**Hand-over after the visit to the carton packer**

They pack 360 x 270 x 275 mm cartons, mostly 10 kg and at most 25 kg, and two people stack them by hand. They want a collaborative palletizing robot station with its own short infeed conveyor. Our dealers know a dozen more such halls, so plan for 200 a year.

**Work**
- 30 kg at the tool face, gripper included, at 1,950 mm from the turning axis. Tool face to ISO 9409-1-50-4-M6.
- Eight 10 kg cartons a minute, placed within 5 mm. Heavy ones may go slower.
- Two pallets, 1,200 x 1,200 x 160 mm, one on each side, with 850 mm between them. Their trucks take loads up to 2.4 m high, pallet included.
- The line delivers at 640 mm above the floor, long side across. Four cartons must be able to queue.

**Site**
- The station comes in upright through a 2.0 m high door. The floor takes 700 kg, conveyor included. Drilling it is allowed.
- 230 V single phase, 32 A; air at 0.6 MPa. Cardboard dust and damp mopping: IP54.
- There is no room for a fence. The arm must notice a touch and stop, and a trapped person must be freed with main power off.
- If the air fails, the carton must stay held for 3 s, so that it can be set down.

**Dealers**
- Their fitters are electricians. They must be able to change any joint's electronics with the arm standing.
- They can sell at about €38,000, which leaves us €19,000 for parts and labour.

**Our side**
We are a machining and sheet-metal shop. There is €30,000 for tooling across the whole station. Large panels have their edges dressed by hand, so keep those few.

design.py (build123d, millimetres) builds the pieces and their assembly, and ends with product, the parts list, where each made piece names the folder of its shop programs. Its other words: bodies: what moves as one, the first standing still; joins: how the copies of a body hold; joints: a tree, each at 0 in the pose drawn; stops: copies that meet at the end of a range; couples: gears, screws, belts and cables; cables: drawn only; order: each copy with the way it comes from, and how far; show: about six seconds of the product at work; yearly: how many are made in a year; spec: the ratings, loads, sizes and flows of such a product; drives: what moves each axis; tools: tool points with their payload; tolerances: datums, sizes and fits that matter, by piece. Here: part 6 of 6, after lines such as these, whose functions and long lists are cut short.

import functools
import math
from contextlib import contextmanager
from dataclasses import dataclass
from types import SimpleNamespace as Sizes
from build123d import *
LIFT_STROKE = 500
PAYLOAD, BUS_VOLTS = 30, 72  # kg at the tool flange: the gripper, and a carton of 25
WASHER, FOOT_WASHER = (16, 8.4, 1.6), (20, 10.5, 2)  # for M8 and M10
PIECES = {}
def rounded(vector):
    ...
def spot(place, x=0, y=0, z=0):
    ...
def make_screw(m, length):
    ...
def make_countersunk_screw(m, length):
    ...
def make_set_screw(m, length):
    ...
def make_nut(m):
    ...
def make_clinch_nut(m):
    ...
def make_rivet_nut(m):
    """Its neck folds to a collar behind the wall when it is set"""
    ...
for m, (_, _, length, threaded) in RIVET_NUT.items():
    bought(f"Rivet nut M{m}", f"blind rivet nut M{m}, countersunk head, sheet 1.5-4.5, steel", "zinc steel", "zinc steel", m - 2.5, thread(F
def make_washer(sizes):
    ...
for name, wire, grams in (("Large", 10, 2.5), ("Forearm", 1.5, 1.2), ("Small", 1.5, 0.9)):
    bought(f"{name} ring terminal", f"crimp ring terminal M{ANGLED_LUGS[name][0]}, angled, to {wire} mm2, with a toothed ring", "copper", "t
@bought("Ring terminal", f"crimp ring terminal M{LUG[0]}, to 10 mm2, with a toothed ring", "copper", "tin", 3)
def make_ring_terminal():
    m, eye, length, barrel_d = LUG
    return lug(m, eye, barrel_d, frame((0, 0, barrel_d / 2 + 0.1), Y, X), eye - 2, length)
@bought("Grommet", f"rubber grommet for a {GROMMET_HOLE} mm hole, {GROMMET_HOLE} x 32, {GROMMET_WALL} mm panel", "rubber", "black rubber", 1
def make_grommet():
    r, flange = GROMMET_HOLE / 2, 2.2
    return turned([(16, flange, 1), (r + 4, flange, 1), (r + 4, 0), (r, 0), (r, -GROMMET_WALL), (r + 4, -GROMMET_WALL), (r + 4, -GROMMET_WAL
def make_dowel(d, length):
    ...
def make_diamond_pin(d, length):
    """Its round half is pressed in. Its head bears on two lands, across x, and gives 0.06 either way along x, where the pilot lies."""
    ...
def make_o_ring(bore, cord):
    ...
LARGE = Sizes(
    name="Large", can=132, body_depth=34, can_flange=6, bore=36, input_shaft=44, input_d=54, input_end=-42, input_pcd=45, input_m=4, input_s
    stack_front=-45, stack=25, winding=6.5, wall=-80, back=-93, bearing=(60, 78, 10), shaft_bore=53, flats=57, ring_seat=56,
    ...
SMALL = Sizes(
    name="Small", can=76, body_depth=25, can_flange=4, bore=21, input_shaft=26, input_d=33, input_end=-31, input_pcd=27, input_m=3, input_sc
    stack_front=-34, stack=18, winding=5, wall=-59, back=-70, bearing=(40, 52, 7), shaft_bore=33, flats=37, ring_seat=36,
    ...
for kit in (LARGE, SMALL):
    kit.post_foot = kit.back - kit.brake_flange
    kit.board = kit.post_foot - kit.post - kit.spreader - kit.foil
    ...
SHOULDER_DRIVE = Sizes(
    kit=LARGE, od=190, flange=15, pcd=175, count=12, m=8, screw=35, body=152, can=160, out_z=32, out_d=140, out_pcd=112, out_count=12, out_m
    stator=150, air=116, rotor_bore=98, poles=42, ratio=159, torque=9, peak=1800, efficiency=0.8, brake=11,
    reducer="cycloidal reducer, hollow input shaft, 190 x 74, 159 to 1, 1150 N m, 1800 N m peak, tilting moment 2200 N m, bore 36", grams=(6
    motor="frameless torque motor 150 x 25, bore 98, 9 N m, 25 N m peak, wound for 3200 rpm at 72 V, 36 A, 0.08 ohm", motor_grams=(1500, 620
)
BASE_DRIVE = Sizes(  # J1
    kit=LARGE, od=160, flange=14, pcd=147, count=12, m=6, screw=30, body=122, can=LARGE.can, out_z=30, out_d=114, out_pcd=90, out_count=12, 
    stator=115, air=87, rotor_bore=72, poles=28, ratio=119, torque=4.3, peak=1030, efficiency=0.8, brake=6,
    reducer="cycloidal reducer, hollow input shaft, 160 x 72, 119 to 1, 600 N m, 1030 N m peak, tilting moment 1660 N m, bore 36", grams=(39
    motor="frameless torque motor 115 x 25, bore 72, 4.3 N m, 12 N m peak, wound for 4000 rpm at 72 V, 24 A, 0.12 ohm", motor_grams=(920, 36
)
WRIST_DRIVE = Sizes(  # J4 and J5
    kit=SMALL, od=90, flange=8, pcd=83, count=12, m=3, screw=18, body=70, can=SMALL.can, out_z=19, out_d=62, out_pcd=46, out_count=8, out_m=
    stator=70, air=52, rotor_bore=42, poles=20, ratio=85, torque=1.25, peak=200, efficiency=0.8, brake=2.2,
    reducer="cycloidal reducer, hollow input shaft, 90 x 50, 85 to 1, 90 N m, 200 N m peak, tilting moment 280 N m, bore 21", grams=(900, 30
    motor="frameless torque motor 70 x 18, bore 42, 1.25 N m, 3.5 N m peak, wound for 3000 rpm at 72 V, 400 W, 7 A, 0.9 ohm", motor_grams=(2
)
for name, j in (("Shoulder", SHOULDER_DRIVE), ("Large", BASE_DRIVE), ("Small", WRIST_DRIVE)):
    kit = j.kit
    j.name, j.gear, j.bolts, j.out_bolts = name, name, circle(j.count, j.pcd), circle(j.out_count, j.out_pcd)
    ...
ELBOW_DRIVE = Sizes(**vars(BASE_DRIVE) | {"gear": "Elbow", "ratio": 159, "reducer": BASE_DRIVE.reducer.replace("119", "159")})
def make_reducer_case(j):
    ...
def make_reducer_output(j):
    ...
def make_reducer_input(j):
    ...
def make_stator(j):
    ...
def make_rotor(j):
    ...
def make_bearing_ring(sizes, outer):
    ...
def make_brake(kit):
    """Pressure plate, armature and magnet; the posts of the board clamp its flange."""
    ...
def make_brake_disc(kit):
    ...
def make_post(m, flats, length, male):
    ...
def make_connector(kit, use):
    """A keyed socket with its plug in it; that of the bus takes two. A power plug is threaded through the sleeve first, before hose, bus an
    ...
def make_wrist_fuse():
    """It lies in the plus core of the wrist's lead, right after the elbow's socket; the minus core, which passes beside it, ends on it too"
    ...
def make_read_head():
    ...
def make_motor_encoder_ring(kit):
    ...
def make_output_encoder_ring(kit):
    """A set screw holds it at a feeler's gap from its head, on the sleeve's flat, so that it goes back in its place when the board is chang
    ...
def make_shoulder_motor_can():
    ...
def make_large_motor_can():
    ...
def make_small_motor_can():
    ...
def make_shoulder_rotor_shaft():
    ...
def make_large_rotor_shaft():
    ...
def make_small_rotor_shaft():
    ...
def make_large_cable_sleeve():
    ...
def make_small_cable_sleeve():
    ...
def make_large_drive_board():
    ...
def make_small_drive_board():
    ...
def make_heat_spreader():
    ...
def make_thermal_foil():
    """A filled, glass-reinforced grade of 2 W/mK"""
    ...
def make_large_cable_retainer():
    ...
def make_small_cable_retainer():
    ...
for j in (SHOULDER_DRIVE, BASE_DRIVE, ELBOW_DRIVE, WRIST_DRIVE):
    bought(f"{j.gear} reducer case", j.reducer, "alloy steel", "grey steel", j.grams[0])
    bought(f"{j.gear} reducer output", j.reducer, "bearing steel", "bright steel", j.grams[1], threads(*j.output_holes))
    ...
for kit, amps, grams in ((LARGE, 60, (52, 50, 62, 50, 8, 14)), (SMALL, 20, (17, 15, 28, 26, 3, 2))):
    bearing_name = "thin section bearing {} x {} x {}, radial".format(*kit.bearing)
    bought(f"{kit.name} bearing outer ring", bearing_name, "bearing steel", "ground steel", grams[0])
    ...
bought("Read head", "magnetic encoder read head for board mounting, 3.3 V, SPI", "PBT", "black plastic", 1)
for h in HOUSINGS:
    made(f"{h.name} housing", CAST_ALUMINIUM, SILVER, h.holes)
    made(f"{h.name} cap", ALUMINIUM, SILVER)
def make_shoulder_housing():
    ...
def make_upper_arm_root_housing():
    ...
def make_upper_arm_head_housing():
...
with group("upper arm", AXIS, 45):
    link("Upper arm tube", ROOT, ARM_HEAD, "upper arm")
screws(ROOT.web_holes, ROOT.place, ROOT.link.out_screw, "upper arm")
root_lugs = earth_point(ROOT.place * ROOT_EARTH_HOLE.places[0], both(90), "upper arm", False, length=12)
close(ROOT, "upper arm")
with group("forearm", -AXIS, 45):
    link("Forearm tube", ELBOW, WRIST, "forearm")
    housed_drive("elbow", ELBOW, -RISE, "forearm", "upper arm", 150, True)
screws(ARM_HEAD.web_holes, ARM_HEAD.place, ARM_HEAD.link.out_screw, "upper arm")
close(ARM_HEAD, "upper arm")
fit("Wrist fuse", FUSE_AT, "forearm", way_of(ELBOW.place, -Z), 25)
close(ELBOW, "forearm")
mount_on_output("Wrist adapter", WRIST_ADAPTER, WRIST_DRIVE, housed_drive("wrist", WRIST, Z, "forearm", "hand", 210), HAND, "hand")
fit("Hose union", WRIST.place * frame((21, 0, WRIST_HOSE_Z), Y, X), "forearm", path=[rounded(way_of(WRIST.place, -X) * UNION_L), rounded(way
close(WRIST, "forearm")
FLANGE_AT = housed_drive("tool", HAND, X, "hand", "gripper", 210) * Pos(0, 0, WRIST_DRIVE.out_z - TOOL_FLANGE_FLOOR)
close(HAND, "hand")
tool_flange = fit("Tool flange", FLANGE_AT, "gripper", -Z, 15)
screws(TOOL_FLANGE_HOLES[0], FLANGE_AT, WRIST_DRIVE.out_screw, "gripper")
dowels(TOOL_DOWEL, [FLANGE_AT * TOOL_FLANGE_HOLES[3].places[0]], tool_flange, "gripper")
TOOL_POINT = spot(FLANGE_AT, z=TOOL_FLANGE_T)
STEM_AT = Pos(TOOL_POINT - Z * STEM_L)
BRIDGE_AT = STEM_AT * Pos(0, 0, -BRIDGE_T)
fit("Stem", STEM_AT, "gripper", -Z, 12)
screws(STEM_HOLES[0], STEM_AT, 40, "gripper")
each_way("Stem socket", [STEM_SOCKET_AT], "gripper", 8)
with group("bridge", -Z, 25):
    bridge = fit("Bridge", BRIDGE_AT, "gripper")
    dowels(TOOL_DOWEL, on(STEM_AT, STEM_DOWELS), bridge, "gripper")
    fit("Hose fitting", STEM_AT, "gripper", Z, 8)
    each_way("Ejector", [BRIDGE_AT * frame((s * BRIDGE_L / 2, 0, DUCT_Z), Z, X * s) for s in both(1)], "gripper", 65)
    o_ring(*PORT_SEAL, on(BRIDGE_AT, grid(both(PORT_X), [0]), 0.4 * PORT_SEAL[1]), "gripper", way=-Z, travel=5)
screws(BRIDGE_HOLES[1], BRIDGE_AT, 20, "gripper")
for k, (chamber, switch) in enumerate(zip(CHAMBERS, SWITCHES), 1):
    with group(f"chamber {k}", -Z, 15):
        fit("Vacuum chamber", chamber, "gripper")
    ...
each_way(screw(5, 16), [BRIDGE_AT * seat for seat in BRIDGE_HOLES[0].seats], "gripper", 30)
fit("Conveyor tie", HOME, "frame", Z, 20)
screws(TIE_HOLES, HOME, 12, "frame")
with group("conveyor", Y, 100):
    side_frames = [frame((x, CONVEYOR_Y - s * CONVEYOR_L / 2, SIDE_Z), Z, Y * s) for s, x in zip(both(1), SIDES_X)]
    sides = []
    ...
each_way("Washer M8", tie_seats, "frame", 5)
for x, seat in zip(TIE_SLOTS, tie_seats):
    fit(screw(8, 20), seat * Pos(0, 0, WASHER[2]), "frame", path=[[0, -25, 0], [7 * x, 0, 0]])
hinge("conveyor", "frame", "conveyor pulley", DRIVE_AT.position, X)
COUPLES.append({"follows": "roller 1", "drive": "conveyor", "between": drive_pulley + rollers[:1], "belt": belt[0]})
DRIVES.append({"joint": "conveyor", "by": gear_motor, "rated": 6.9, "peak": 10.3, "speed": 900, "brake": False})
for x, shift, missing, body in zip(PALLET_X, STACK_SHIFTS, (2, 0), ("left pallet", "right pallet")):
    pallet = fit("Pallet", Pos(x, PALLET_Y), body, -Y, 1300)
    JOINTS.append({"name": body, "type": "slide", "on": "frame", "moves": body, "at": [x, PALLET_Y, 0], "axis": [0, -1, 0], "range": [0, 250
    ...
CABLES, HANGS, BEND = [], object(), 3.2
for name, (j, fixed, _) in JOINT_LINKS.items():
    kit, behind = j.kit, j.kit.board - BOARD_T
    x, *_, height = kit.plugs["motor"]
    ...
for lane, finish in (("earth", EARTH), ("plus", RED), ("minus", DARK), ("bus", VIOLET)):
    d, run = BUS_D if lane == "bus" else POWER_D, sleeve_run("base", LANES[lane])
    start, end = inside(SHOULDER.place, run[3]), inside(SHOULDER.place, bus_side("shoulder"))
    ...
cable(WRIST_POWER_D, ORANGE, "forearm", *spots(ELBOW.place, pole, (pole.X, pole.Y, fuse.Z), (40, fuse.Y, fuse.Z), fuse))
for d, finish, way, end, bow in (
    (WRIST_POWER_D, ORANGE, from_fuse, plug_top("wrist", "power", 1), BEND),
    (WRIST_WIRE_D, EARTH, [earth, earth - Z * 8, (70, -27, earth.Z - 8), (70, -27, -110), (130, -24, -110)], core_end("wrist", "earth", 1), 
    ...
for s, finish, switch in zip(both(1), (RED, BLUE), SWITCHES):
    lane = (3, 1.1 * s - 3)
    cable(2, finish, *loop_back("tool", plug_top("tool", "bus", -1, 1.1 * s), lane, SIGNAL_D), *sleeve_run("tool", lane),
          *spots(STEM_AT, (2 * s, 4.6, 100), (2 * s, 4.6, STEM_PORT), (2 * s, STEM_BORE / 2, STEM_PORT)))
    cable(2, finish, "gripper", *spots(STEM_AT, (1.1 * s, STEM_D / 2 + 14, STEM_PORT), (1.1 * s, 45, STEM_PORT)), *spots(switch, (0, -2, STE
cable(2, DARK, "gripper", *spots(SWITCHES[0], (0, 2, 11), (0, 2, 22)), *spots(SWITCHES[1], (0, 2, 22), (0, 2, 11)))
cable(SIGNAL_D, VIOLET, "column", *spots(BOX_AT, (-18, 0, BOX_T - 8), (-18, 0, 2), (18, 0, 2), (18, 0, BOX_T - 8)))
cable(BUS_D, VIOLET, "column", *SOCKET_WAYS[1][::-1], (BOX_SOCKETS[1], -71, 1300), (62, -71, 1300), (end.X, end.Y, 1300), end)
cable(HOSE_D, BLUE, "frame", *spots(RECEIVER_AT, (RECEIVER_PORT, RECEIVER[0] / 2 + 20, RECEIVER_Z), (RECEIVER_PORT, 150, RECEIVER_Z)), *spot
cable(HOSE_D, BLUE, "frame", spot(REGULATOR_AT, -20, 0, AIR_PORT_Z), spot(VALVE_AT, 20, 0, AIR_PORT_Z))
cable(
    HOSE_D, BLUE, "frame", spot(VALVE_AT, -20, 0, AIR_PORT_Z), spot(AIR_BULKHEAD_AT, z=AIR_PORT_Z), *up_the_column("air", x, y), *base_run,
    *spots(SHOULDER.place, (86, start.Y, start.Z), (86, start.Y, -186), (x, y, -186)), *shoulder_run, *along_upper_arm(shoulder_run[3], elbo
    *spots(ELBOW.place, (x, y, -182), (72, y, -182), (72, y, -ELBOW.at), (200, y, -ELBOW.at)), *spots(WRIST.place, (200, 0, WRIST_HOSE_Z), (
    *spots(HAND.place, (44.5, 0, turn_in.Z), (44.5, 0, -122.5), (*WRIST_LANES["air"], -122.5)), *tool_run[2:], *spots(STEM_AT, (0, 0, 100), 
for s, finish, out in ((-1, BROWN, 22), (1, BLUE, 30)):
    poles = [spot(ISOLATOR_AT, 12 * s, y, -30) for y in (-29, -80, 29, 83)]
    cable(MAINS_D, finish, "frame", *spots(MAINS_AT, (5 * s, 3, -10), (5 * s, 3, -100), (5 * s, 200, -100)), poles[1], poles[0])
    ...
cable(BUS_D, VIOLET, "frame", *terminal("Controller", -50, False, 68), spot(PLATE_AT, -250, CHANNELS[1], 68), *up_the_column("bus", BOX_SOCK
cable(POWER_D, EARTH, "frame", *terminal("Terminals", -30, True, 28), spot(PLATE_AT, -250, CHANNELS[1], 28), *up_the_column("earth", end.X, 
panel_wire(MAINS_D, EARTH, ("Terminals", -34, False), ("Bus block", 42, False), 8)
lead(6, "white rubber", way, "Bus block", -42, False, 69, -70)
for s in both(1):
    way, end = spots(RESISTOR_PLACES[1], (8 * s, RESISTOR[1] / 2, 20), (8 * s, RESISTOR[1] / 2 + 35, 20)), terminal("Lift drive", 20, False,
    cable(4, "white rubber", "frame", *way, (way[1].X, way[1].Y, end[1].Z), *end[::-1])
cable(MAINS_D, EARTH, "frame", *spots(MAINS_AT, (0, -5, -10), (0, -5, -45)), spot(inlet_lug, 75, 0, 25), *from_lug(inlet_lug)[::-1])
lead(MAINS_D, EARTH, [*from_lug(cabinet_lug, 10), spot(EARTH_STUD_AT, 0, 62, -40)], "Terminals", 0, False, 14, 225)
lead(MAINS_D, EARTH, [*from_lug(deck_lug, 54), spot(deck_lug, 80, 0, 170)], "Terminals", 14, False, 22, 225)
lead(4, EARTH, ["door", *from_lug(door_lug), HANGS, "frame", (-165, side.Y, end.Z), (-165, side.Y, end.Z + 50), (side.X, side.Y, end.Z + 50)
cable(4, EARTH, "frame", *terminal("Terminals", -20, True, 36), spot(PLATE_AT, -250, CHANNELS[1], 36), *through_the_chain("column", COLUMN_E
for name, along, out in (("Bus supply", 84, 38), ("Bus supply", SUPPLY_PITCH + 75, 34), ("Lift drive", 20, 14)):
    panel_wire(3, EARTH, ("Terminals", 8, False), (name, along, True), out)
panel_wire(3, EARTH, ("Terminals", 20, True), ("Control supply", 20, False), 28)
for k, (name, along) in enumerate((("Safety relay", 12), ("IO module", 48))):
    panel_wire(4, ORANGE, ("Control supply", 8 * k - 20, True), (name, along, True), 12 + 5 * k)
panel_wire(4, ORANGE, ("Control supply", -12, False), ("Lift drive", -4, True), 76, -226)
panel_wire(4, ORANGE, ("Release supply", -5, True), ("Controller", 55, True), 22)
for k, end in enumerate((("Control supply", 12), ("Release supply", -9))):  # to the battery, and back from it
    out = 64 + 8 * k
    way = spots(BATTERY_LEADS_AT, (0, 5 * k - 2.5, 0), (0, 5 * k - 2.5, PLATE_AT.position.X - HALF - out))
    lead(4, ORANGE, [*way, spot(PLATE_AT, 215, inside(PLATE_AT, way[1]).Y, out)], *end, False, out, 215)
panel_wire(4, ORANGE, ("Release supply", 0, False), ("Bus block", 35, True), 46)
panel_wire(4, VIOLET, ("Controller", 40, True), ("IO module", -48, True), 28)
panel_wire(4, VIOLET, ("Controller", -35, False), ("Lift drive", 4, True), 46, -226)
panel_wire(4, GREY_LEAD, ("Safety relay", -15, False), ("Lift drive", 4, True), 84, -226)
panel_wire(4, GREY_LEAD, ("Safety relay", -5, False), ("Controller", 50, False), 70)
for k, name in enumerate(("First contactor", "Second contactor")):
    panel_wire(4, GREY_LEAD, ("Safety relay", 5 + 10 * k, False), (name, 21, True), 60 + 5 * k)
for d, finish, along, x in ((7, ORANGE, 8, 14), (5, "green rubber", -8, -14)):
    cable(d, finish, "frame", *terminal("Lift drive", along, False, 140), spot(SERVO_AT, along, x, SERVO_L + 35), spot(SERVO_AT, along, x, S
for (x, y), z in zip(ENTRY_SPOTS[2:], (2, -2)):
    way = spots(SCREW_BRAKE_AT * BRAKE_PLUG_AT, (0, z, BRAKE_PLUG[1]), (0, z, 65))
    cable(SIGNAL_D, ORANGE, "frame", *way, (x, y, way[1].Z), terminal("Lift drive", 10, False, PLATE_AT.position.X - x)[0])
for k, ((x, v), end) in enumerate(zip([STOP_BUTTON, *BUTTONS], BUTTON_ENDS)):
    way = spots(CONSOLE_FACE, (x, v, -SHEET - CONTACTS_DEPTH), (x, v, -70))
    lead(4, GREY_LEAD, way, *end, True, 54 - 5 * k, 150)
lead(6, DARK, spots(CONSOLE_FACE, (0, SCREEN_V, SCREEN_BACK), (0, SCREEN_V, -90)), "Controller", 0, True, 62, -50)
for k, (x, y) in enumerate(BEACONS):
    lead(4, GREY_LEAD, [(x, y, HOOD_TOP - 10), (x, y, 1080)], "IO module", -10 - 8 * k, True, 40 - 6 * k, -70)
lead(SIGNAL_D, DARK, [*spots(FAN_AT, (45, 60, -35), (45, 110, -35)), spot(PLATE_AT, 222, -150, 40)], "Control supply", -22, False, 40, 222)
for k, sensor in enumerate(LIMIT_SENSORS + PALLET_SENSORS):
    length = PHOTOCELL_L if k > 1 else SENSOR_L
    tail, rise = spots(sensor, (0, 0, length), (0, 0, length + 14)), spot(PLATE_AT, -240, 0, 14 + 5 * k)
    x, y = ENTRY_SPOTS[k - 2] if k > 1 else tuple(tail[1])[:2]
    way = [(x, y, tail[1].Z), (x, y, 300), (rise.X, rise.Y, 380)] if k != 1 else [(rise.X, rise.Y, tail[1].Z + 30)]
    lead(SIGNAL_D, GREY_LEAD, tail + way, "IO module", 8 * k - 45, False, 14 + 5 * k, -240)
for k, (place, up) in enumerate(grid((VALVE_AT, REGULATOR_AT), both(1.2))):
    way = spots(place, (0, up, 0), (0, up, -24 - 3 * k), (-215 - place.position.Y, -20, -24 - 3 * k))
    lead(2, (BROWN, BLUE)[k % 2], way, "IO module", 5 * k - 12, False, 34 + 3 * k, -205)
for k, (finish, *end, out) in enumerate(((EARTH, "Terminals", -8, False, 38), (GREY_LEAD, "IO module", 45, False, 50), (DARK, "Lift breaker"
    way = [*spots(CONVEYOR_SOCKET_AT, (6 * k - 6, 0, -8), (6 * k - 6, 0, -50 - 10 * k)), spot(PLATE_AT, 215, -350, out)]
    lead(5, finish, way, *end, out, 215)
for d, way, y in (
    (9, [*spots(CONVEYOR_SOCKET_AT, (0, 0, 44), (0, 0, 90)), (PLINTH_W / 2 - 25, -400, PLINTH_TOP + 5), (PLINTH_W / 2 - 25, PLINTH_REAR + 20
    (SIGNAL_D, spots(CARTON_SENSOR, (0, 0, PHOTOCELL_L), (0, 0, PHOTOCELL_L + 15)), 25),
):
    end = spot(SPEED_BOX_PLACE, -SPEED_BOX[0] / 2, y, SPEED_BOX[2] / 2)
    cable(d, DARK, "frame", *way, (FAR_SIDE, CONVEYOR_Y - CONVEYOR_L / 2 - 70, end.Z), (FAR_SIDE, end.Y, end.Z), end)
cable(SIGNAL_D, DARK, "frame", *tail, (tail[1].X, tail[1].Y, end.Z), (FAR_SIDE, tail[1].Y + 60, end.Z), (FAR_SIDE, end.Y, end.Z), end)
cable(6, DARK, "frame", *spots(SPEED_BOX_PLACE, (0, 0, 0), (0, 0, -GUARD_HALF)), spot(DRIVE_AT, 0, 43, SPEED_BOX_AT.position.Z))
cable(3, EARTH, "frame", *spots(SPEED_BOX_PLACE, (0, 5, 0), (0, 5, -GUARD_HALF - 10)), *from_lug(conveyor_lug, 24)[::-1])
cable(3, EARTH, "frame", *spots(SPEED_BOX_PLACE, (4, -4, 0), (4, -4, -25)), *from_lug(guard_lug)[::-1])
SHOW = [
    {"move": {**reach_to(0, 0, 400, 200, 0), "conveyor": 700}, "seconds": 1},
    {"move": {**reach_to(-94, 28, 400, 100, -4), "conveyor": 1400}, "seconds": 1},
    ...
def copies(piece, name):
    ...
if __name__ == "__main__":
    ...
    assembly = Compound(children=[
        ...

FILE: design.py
        *copies(make_lift_servo_shaft(), "Lift servo shaft"),  # Lift servo shaft
        *copies(make_key(DRIVE_END[0]), "Key"),  # Key
        *copies(make_key(SERVO_SHAFT[0]), "Servo key"),  # Servo key
        *copies(make_screw_pulley(), "Screw pulley"),  # Screw pulley
        *copies(make_motor_pulley(), "Motor pulley"),  # Motor pulley
        *copies(make_timing_belt(), "Timing belt"),  # Timing belt
        *copies(make_brake_post(), "Brake post"),  # Brake post
        *copies(make_brake_plate(), "Brake plate"),  # Brake plate
        *copies(make_screw_brake(), "Screw brake"),  # Screw brake
        *copies(make_screw_brake_disc(), "Screw brake disc"),  # Screw brake disc
        *copies(make_foot_seal(), "Foot seal"),  # Foot seal
        *copies(make_cabinet_left_side(), "Cabinet left side"),  # Cabinet left side
        *copies(make_door_sill(), "Door sill"),  # Door sill
        *copies(make_door_jamb(), "Door jamb"),  # Door jamb
        *copies(make_cabinet_back(), "Cabinet back"),  # Cabinet back
        *copies(make_cabinet_hood(), "Cabinet hood"),  # Cabinet hood
        *copies(make_cabinet_front(), "Cabinet front"),  # Cabinet front
        *copies(make_cabinet_right_side(), "Cabinet right side"),  # Cabinet right side
        *copies(make_column_wiper(), "Column wiper"),  # Column wiper
        *copies(make_console_plate(), "Console plate"),  # Console plate
        *copies(make_console_gasket(), "Console gasket"),  # Console gasket
        *copies(make_screen_gasket(), "Screen gasket"),  # Screen gasket
        *copies(make_touch_screen(), "Touch screen"),  # Touch screen
        *copies(make_stop_button(), "Stop button"),  # Stop button
        *copies(make_contacts(), "Stop contacts"),  # Stop contacts
        *copies(make_push_button(), "Push button"),  # Push button
        *copies(make_contacts(), "Button contacts"),  # Button contacts
        *copies(make_beacon_base(), "Beacon base"),  # Beacon base
        *copies(make_beacon_dome(), "Beacon dome"),  # Beacon dome
        *copies(make_panel_nut(), "Panel nut"),  # Panel nut
        *copies(make_isolator_body(), "Isolator body"),  # Isolator body
        *copies(make_isolator_plate(), "Isolator plate"),  # Isolator plate
        *copies(make_isolator_knob(), "Isolator knob"),  # Isolator knob
        *copies(make_filter_grille(), "Filter grille"),  # Filter grille
        *copies(make_fan(), "Fan"),  # Fan
        *copies(make_mains_inlet(), "Mains inlet"),  # Mains inlet
        *copies(make_conveyor_socket(), "Conveyor socket"),  # Conveyor socket
        *copies(make_air_bulkhead(), "Air bulkhead"),  # Air bulkhead
        *copies(make_air_regulator(), "Air regulator"),  # Air regulator
        *copies(make_air_valve(), "Air valve"),  # Air valve
        *copies(make_air_receiver(), "Air receiver"),  # Air receiver
        *copies(make_battery(), "Battery"),  # Battery
        *copies(make_rear_gasket(), "Rear gasket"),  # Rear gasket
        *copies(make_rear_cover(), "Rear cover"),  # Rear cover
        *copies(make_mounting_plate(), "Mounting plate"),  # Mounting plate
        *copies(make_din_rail(), "DIN rail"),  # DIN rail
        *copies(make_plate_unit("Bus supply"), "Bus supply"),  # Bus supply
        *copies(make_plate_unit("Lift drive"), "Lift drive"),  # Lift drive
        *copies(make_rail_unit("Controller"), "Controller"),  # Controller
        *copies(make_rail_unit("IO module"), "IO module"),  # IO module
        *copies(make_rail_unit("Safety relay"), "Safety relay"),  # Safety relay
        *copies(make_rail_unit("Control supply"), "Control supply"),  # Control supply
        *copies(make_rail_unit("Release supply"), "Release supply"),  # Release supply
        *copies(make_rail_unit("Bus block"), "Bus block"),  # Bus block
        *copies(make_rail_unit("Lift breaker"), "Lift breaker"),  # Lift breaker
        *copies(make_rail_unit("Second contactor"), "Second contactor"),  # Second contactor
        *copies(make_rail_unit("First contactor"), "First contactor"),  # First contactor
        *copies(make_rail_unit("Terminals"), "Terminals"),  # Terminals
        *copies(make_rail_unit("Breaker"), "Breaker"),  # Breaker
        *copies(make_door_seal(), "Door seal"),  # Door seal
        *copies(make_door(), "Door"),  # Door
        *copies(make_lock_barrel(), "Lock barrel"),  # Lock barrel
        *copies(make_lock_plug(), "Lock plug"),  # Lock plug
        *copies(make_lock_nut(), "Lock nut"),  # Lock nut
        *copies(make_lock_cam(), "Lock cam"),  # Lock cam
        *copies(make_hinge_frame_leaf(), "Hinge frame leaf"),  # Hinge frame leaf
        *copies(make_hinge_door_leaf(), "Hinge door leaf"),  # Hinge door leaf
        *copies(make_arm_base(), "Arm base"),  # Arm base
        *copies(make_connector_box(), "Connector box"),  # Connector box
        *copies(make_box_gasket(), "Box gasket"),  # Box gasket
        *copies(make_seal("base"), "Base seal"),  # Base seal
        *copies(make_seal("shoulder"), "Shoulder seal"),  # Shoulder seal
        *copies(make_seal("elbow"), "Elbow seal"),  # Elbow seal
        *copies(make_seal("wrist"), "Wrist seal"),  # Wrist seal
        *copies(make_service_socket(), "Service socket"),  # Service socket
        *copies(make_reducer_case(BASE_DRIVE), "Large reducer case"),  # Large reducer case
        *copies(make_reducer_output(BASE_DRIVE), "Large reducer output"),  # Large reducer output
        *copies(make_reducer_input(BASE_DRIVE), "Large reducer input"),  # Large reducer input
        *copies(make_large_rotor_shaft(), "Large rotor shaft"),  # Large rotor shaft
        *copies(make_rotor(BASE_DRIVE), "Large rotor"),  # Large rotor
        *copies(make_bearing_ring(LARGE.bearing, False), "Large bearing inner ring"),  # Large bearing inner ring
        *copies(make_bearing_ring(LARGE.bearing, True), "Large bearing outer ring"),  # Large bearing outer ring
        *copies(make_large_motor_can(), "Large motor can"),  # Large motor can
        *copies(make_stator(BASE_DRIVE), "Large stator"),  # Large stator
        *copies(make_brake(LARGE), "Large brake"),  # Large brake
        *copies(make_brake_disc(LARGE), "Large brake disc"),  # Large brake disc
        *copies(make_post(LARGE.post_m, LARGE.post_flats, LARGE.post, LARGE.post_thread), "Large board post"),  # Large board post
        *copies(make_motor_encoder_ring(LARGE), "Large motor encoder ring"),  # Large motor encoder ring
        *copies(make_large_cable_sleeve(), "Large cable sleeve"),  # Large cable sleeve
        *copies(make_heat_spreader(), "Heat spreader"),  # Heat spreader
        *copies(make_thermal_foil(), "Thermal foil"),  # Thermal foil
        *copies(make_large_drive_board(), "Large drive board"),  # Large drive board
        *copies(make_read_head(), "Read head"),  # Read head
        *copies(make_connector(LARGE, "power"), "Large power connector"),  # Large power connector
        *copies(make_connector(LARGE, "bus"), "Large bus connector"),  # Large bus connector
        *copies(make_connector(LARGE, "motor"), "Large motor connector"),  # Large motor connector
        *copies(make_connector(LARGE, "brake"), "Large brake connector"),  # Large brake connector
        *copies(make_post(LARGE.post_m, LARGE.upper_flats, LARGE.upper_post, LARGE.upper_thread), "Large retainer post"),  # Large retainer post
        *copies(make_output_encoder_ring(LARGE), "Large output encoder ring"),  # Large output encoder ring
        *copies(make_large_cable_retainer(), "Large cable retainer"),  # Large cable retainer
        *copies(make_bearing_ring(LARGE.sleeve_bearing, False), "Large sleeve bearing inner ring"),  # Large sleeve bearing inner ring
        *copies(make_bearing_ring(LARGE.sleeve_bearing, True), "Large sleeve bearing outer ring"),  # Large sleeve bearing outer ring
        *copies(make_hose_union(), "Hose union"),  # Hose union
        *copies(make_base_adapter(), "Base adapter"),  # Base adapter
        *copies(make_shoulder_housing(), "Shoulder housing"),  # Shoulder housing
        *copies(make_hatch_gasket(), "Hatch gasket"),  # Hatch gasket
        *copies(make_column_hatch(), "Column hatch"),  # Column hatch
        *copies(make_reducer_case(SHOULDER_DRIVE), "Shoulder reducer case"),  # Shoulder reducer case
        *copies(make_reducer_output(SHOULDER_DRIVE), "Shoulder reducer output"),  # Shoulder reducer output
        *copies(make_reducer_input(SHOULDER_DRIVE), "Shoulder reducer input"),  # Shoulder reducer input
        *copies(make_shoulder_rotor_shaft(), "Shoulder rotor shaft"),  # Shoulder rotor shaft
        *copies(make_rotor(SHOULDER_DRIVE), "Shoulder rotor"),  # Shoulder rotor
        *copies(make_shoulder_motor_can(), "Shoulder motor can"),  # Shoulder motor can
        *copies(make_stator(SHOULDER_DRIVE), "Shoulder stator"),  # Shoulder stator
        *copies(make_brake(LARGE), "Shoulder brake"),  # Shoulder brake
        *copies(make_brake_disc(LARGE), "Shoulder brake disc"),  # Shoulder brake disc
        *copies(make_shoulder_cap(), "Shoulder cap"),  # Shoulder cap
        *copies(make_upper_arm_tube(), "Upper arm tube"),  # Upper arm tube
        *copies(make_upper_arm_root_housing(), "Upper arm root housing"),  # Upper arm root housing
        *copies(make_upper_arm_head_housing(), "Upper arm head housing"),  # Upper arm head housing
        *copies(make_upper_arm_root_cap(), "Upper arm root cap"),  # Upper arm root cap
        *copies(make_forearm_tube(), "Forearm tube"),  # Forearm tube
        *copies(make_elbow_housing(), "Elbow housing"),  # Elbow housing
        *copies(make_wrist_housing(), "Wrist housing"),  # Wrist housing
        *copies(make_reducer_case(ELBOW_DRIVE), "Elbow reducer case"),  # Elbow reducer case
        *copies(make_reducer_output(ELBOW_DRIVE), "Elbow reducer output"),  # Elbow reducer output
        *copies(make_reducer_input(ELBOW_DRIVE), "Elbow reducer input"),  # Elbow reducer input
        *copies(make_upper_arm_head_cap(), "Upper arm head cap"),  # Upper arm head cap
        *copies(make_wrist_fuse(), "Wrist fuse"),  # Wrist fuse
        *copies(make_elbow_cap(), "Elbow cap"),  # Elbow cap
        *copies(make_reducer_case(WRIST_DRIVE), "Small reducer case"),  # Small reducer case
        *copies(make_reducer_output(WRIST_DRIVE), "Small reducer output"),  # Small reducer output
        *copies(make_reducer_input(WRIST_DRIVE), "Small reducer input"),  # Small reducer input
        *copies(make_small_rotor_shaft(), "Small rotor shaft"),  # Small rotor shaft
        *copies(make_rotor(WRIST_DRIVE), "Small rotor"),  # Small rotor
        *copies(make_bearing_ring(SMALL.bearing, False), "Small bearing inner ring"),  # Small bearing inner ring
        *copies(make_bearing_ring(SMALL.bearing, True), "Small bearing outer ring"),  # Small bearing outer ring
        *copies(make_small_motor_can(), "Small motor can"),  # Small motor can
        *copies(make_stator(WRIST_DRIVE), "Small stator"),  # Small stator
        *copies(make_brake(SMALL), "Small brake"),  # Small brake
        *copies(make_brake_disc(SMALL), "Small brake disc"),  # Small brake disc
        *copies(make_post(SMALL.post_m, SMALL.post_flats, SMALL.post, SMALL.post_thread), "Small board post"),  # Small board post
        *copies(make_motor_encoder_ring(SMALL), "Small motor encoder ring"),  # Small motor encoder ring
        *copies(make_small_cable_sleeve(), "Small cable sleeve"),  # Small cable sleeve
        *copies(make_small_drive_board(), "Small drive board"),  # Small drive board
        *copies(make_connector(SMALL, "power"), "Small power connector"),  # Small power connector
        *copies(make_connector(SMALL, "bus"), "Small bus connector"),  # Small bus connector
        *copies(make_connector(SMALL, "motor"), "Small motor connector"),  # Small motor connector
        *copies(make_connector(SMALL, "brake"), "Small brake connector"),  # Small brake connector
        *copies(make_post(SMALL.post_m, SMALL.upper_flats, SMALL.upper_post, SMALL.upper_thread), "Small retainer post"),  # Small retainer post
        *copies(make_output_encoder_ring(SMALL), "Small output encoder ring"),  # Small output encoder ring
        *copies(make_small_cable_retainer(), "Small cable retainer"),  # Small cable retainer
        *copies(make_bearing_ring(SMALL.sleeve_bearing, False), "Small sleeve bearing inner ring"),  # Small sleeve bearing inner ring
        *copies(make_bearing_ring(SMALL.sleeve_bearing, True), "Small sleeve bearing outer ring"),  # Small sleeve bearing outer ring
        *copies(make_wrist_adapter(), "Wrist adapter"),  # Wrist adapter
        *copies(make_hand_housing(), "Hand housing"),  # Hand housing
        *copies(make_wrist_cap(), "Wrist cap"),  # Wrist cap
        *copies(make_hand_cap(), "Hand cap"),  # Hand cap
        *copies(make_tool_flange(), "Tool flange"),  # Tool flange
        *copies(make_stem(), "Stem"),  # Stem
        *copies(make_stem_socket(), "Stem socket"),  # Stem socket
        *copies(make_bridge(), "Bridge"),  # Bridge
        *copies(make_hose_fitting(), "Hose fitting"),  # Hose fitting
        *copies(make_ejector(), "Ejector"),  # Ejector
        *copies(make_vacuum_chamber(), "Vacuum chamber"),  # Vacuum chamber
        *copies(make_chamber_gasket(), "Chamber gasket"),  # Chamber gasket
        *copies(make_chamber_end_cap(), "Chamber end cap"),  # Chamber end cap
        *copies(make_cup_nipple(), "Cup nipple"),  # Cup nipple
        *copies(make_suction_cup(), "Suction cup"),  # Suction cup
        *copies(make_vacuum_switch(), "Vacuum switch"),  # Vacuum switch
        *copies(make_conveyor_side(), "Conveyor side"),  # Conveyor side
        *copies(make_conveyor_leg(), "Conveyor leg"),  # Conveyor leg
        *copies(make_conveyor_long_brace(), "Conveyor long brace"),  # Conveyor long brace
        *copies(make_leg_plate(), "Leg plate"),  # Leg plate
        *copies(make_conveyor_cross_brace(), "Conveyor cross brace"),  # Conveyor cross brace
        *copies(make_conveyor_front_brace(), "Conveyor front brace"),  # Conveyor front brace
        *copies(make_conveyor_tie(), "Conveyor tie"),  # Conveyor tie
        *copies(make_rivet_nut(6), "Rivet nut M6"),  # Rivet nut M6
        *copies(make_tube_plug(), "Tube plug"),  # Tube plug
        *copies(make_cable_clip(), "Cable clip"),  # Cable clip
        *copies(make_conveyor_guide(), "Conveyor guide"),  # Conveyor guide
        *copies(make_roller_rail(), "Roller rail"),  # Roller rail
        *copies(make_shim_pack(), "Shim pack"),  # Shim pack
        *copies(make_roller(), "Roller"),  # Roller
        *copies(make_roller_spindle(), "Roller spindle"),  # Roller spindle
        *copies(make_roller_belt(), "Roller belt"),  # Roller belt
        *copies(make_belt_cover(), "Belt cover"),  # Belt cover
        *copies(make_belt_tray(), "Belt tray"),  # Belt tray
        *copies(make_end_stop(), "End stop"),  # End stop
        *copies(make_pick_guide(), "Pick guide"),  # Pick guide
        *copies(make_weld_nut(), "Weld nut"),  # Weld nut
        *copies(make_drive_bracket(), "Drive bracket"),  # Drive bracket
        *copies(make_gear_motor(), "Gear motor"),  # Gear motor
        *copies(make_gear_motor_shaft(), "Gear motor shaft"),  # Gear motor shaft
        *copies(make_drive_pulley(), "Drive pulley"),  # Drive pulley
        *copies(make_drive_belt(), "Drive belt"),  # Drive belt
        *copies(make_pulley_guard(), "Pulley guard"),  # Pulley guard
        *copies(make_drive_guard(), "Drive guard"),  # Drive guard
        *copies(make_speed_controller(), "Speed controller"),  # Speed controller
        *copies(make_pallet(), "Pallet"),  # Pallet
        *copies(make_carton(), "Carton"),  # Carton
        *copies(make_clinch_nut(4), "Clinch nut M4"),  # Clinch nut M4
        *copies(make_clinch_nut(5), "Clinch nut M5"),  # Clinch nut M5
        *copies(make_countersunk_screw(4, 12), "Countersunk screw M4x12"),  # Countersunk screw M4x12
        *copies(make_countersunk_screw(5, 10), "Countersunk screw M5x10"),  # Countersunk screw M5x10
        *copies(make_countersunk_screw(5, 12), "Countersunk screw M5x12"),  # Countersunk screw M5x12
        *copies(make_countersunk_screw(6, 12), "Countersunk screw M6x12"),  # Countersunk screw M6x12
        *copies(make_countersunk_screw(8, 25), "Countersunk screw M8x25"),  # Countersunk screw M8x25
        *copies(make_diamond_pin(4, 10), "Diamond pin 4x10"),  # Diamond pin 4x10
        *copies(make_diamond_pin(8, 20), "Diamond pin 8x20"),  # Diamond pin 8x20
        *copies(make_dowel(6, 14), "Dowel 6x14"),  # Dowel 6x14
        *copies(make_dowel(8, 20), "Dowel 8x20"),  # Dowel 8x20
        *copies(make_dowel(8, 30), "Dowel 8x30"),  # Dowel 8x30
        *copies(make_stud(6, 16), "Earth stud"),  # Earth stud
        *copies(make_nut(4), "Nut M4"),  # Nut M4
        *copies(make_nut(6), "Nut M6"),  # Nut M6
        *copies(make_nut(16), "Nut M16"),  # Nut M16
        *copies(make_o_ring(14, 2), "O-ring 14x2"),  # O-ring 14x2
        *copies(make_o_ring(81, 2), "O-ring 81x2"),  # O-ring 81x2
        *copies(make_o_ring(95, 2), "O-ring 95x2"),  # O-ring 95x2
        *copies(make_o_ring(137, 2), "O-ring 137x2"),  # O-ring 137x2
        *copies(make_o_ring(149, 2), "O-ring 149x2"),  # O-ring 149x2
        *copies(make_o_ring(175, 2), "O-ring 175x2"),  # O-ring 175x2
        *copies(make_o_ring(189, 2), "O-ring 189x2"),  # O-ring 189x2
        *copies(make_screw(3, 8), "Screw M3x8"),  # Screw M3x8
        *copies(make_screw(3, 12), "Screw M3x12"),  # Screw M3x12
        *copies(make_screw(3, 18), "Screw M3x18"),  # Screw M3x18
        *copies(make_screw(4, 6), "Screw M4x6"),  # Screw M4x6
        *copies(make_screw(4, 8), "Screw M4x8"),  # Screw M4x8
        *copies(make_screw(4, 12), "Screw M4x12"),  # Screw M4x12
        *copies(make_screw(4, 16), "Screw M4x16"),  # Screw M4x16
        *copies(make_screw(4, 20), "Screw M4x20"),  # Screw M4x20
        *copies(make_screw(4, 50), "Screw M4x50"),  # Screw M4x50
        *copies(make_screw(5, 8), "Screw M5x8"),  # Screw M5x8
        *copies(make_screw(5, 10), "Screw M5x10"),  # Screw M5x10
        *copies(make_screw(5, 12), "Screw M5x12"),  # Screw M5x12
        *copies(make_screw(5, 16), "Screw M5x16"),  # Screw M5x16
        *copies(make_screw(5, 40), "Screw M5x40"),  # Screw M5x40
        *copies(make_screw(6, 8), "Screw M6x8"),  # Screw M6x8
        *copies(make_screw(6, 12), "Screw M6x12"),  # Screw M6x12
        *copies(make_screw(6, 20), "Screw M6x20"),  # Screw M6x20
        *copies(make_screw(6, 30), "Screw M6x30"),  # Screw M6x30
        *copies(make_screw(6, 40), "Screw M6x40"),  # Screw M6x40
        *copies(make_screw(8, 12), "Screw M8x12"),  # Screw M8x12
        *copies(make_screw(8, 20), "Screw M8x20"),  # Screw M8x20
        *copies(make_screw(8, 25), "Screw M8x25"),  # Screw M8x25
        *copies(make_screw(8, 30), "Screw M8x30"),  # Screw M8x30
        *copies(make_screw(8, 35), "Screw M8x35"),  # Screw M8x35
        *copies(make_screw(10, 30), "Screw M10x30"),  # Screw M10x30
        *copies(make_screw(10, 40), "Screw M10x40"),  # Screw M10x40
        *copies(make_set_screw(3, 8), "Set screw M3x8"),  # Set screw M3x8
        *copies(make_set_screw(5, 6), "Set screw M5x6"),  # Set screw M5x6
        *copies(make_set_screw(6, 8), "Set screw M6x8"),  # Set screw M6x8
        *copies(make_standoff(), "Standoff"),  # Standoff
        *copies(make_stud(4, 15), "Stud M4x15"),  # Stud M4x15
        *copies(make_washer(WASHER), "Washer M8"),  # Washer M8
        *copies(make_washer(FOOT_WASHER), "Washer M10"),  # Washer M10
    ])

product = {
    "name": "Five-axis palletizing cobot station",
    "yearly": 200,
    "pieces": PIECES,
    "bodies": BODIES,
    "joins": JOINS,

    "joints": JOINTS,
    "stops": [{"joint": "lift", "at": -OVERRUN, "between": column_foot + lower_buffers[:1]}, {"joint": "lift", "at": LIFT_STROKE + OVERRUN, "between": column_foot + upper_buffer}],
    "tolerances": {"together": [["Lift bed", "Left rail mount"], ["Lift bed", "Right rail mount"]]},  # their dowel holes; the three stay a set
    "couples": COUPLES,
    "drives": DRIVES,
    "tools": [{"on": tool_flange[0], "at": rounded(TOOL_POINT), "payload_kg": PAYLOAD}],
    # Rails
    #   230 V, 32 A: mains inlet, isolator, breaker, terminals. Two contactors in series feed the bus supplies, and through the 10 A lift breaker the lift drive and the conveyor.
    #     A fused terminal feeds the control supply, and nothing else stays live after a stop.
    #   72 V, 40 A, and 80 A for 2 s: two 3 kW supplies in parallel, through the bus block, whose chopper feeds the braking resistor (white lead).
    #     Its breaker guards the 10 mm2 cores and the power connectors: it trips above 40 A r.m.s., at once on a short circuit, and on a current to earth.
    #     The controller keeps the five axes together under 2.5 kW r.m.s. and 5.7 kW peak, and lowers their accelerations as the load rises.
    #     Without area scanners it also holds the hand to 250 mm/s.
    #   24 V, 10 A: the control supply, for controller, I/O module, safety relay, lift drive and both lift brakes, release supply, screen, beacons, sensors, valve and fan.
    #     Controller, screen and release supply get it through the battery, and keep it when the mains fail or the isolator is off. The battery's fuse is pulled before a joint is opened.
    #   72 V, 0.7 A: the release supply, to free a trapped person. While the fourth console button is held it wakes the boards, and the joint that is chosen on the screen
    #     shorts its windings through its lower transistors before its brake can open. That takes no power, and the joint only creeps: with a carton at full reach the shoulder
    #     at 4 degrees a second (135 mm/s, 20 A), the elbow at 5, the wrist at 15. The brake closes again after 50 mm at the tool for each press, and above 250 mm/s.
    #   12 V, 1 A and 3.3 V: made on each drive board, for gate drivers, controller, read heads and the vacuum switches.
    # Earth: from the inlet to the cabinet's stud and on to the terminals; from there to plinth, door, column, supplies, bus block, lift drive and conveyor with its guard.
    #   A core of the same size as the supply's runs through the whole arm, to a screw in each link.
    # Arm: 72 V (red and black, 10 mm2), earth and CAN (violet) run through the drag chain, and from board to board in leads with a plug at each end; the earth has ring terminals.
    #   Behind the elbow they are 1.5 mm2, for 11 A, after the 15 A wrist fuse: an orange cable and an earth wire in the forearm, and single wires in the wrist's sleeve.
    #   Base, elbow (24 A, 60 A at the joint's peak) and shoulder motor (36 A, 57 A): large drive board, 100 A transistors, 60 A motor connector, three leads each; power connectors for 40 A, 90 A peak.
    #   Wrist and tool motor (7 A, 17 A at the joint's peak): small drive board, 50 A transistors, 20 A motor connector, three leads each; power connectors for 15 A, 30 A peak.
    #   Each brake (72 V, 0.3 A): the brake transistor of its board, by two grey leads. Both encoders of a joint: read heads on its board.
    #   Vacuum switches: in series, through the stem's socket, on the input of the tool joint's board. Service sockets: in the CAN line, before the base board.
    # Lift servo (6 A, 18 A peak) with its 24 V brake: lift drive, by the orange cable; its encoder by the green one. Screw brake: the same output, by two thin orange leads.
    #   Lift resistor (50 ohm, 7.6 A at 380 V): the lift drive's chopper, by two white leads. The thermal switch of either resistor stops the station.
    # Conveyor motor: speed controller on the drive guard; mains.
    # Limit sensors, three push buttons and pressure switch: inputs of the I/O module, by grey leads. Beacons and air valve: its outputs. Fan: 24 V direct.
    # Side sensor: the I/O module's input for 4 to 20 mA, by way of the speed controller's case and the conveyor socket.
    # Stop button: both channels of the safety relay, which tells the controller to stop, then drops both contactors, and with them arm, lift and conveyor.
    #   All brakes close without power, and the air valve opens, so that the carton stays on the cups.
    "cables": CABLES,
    "order": ORDER,
    "show": SHOW,
    "spec": {
        "grams": 624000,
        "volts": 230, "watts": 6700, "ip": 54,
        "mates": [[tool_flange[0], f"PCD {TOOL_PCD}"]],
        "flows": [
            {"of": "air", "bar": 4.5, "in": rounded(spot(STEM_AT, z=2)), "out": rounded(spot(BRIDGE_AT, BRIDGE_L / 2 + 12, 0, DUCT_Z)), "bore": 1.8},
            # The second is a vacuum of 0.6 bar
            {"of": "air", "bar": 0.6, "in": rounded(spot(cups[0], z=-NIPPLE_H - 10)), "out": rounded(spot(BRIDGE_AT, BRIDGE_L / 2 + 12, 0, DUCT_Z)), "bore": RESTRICTOR},
        ],
    },
}
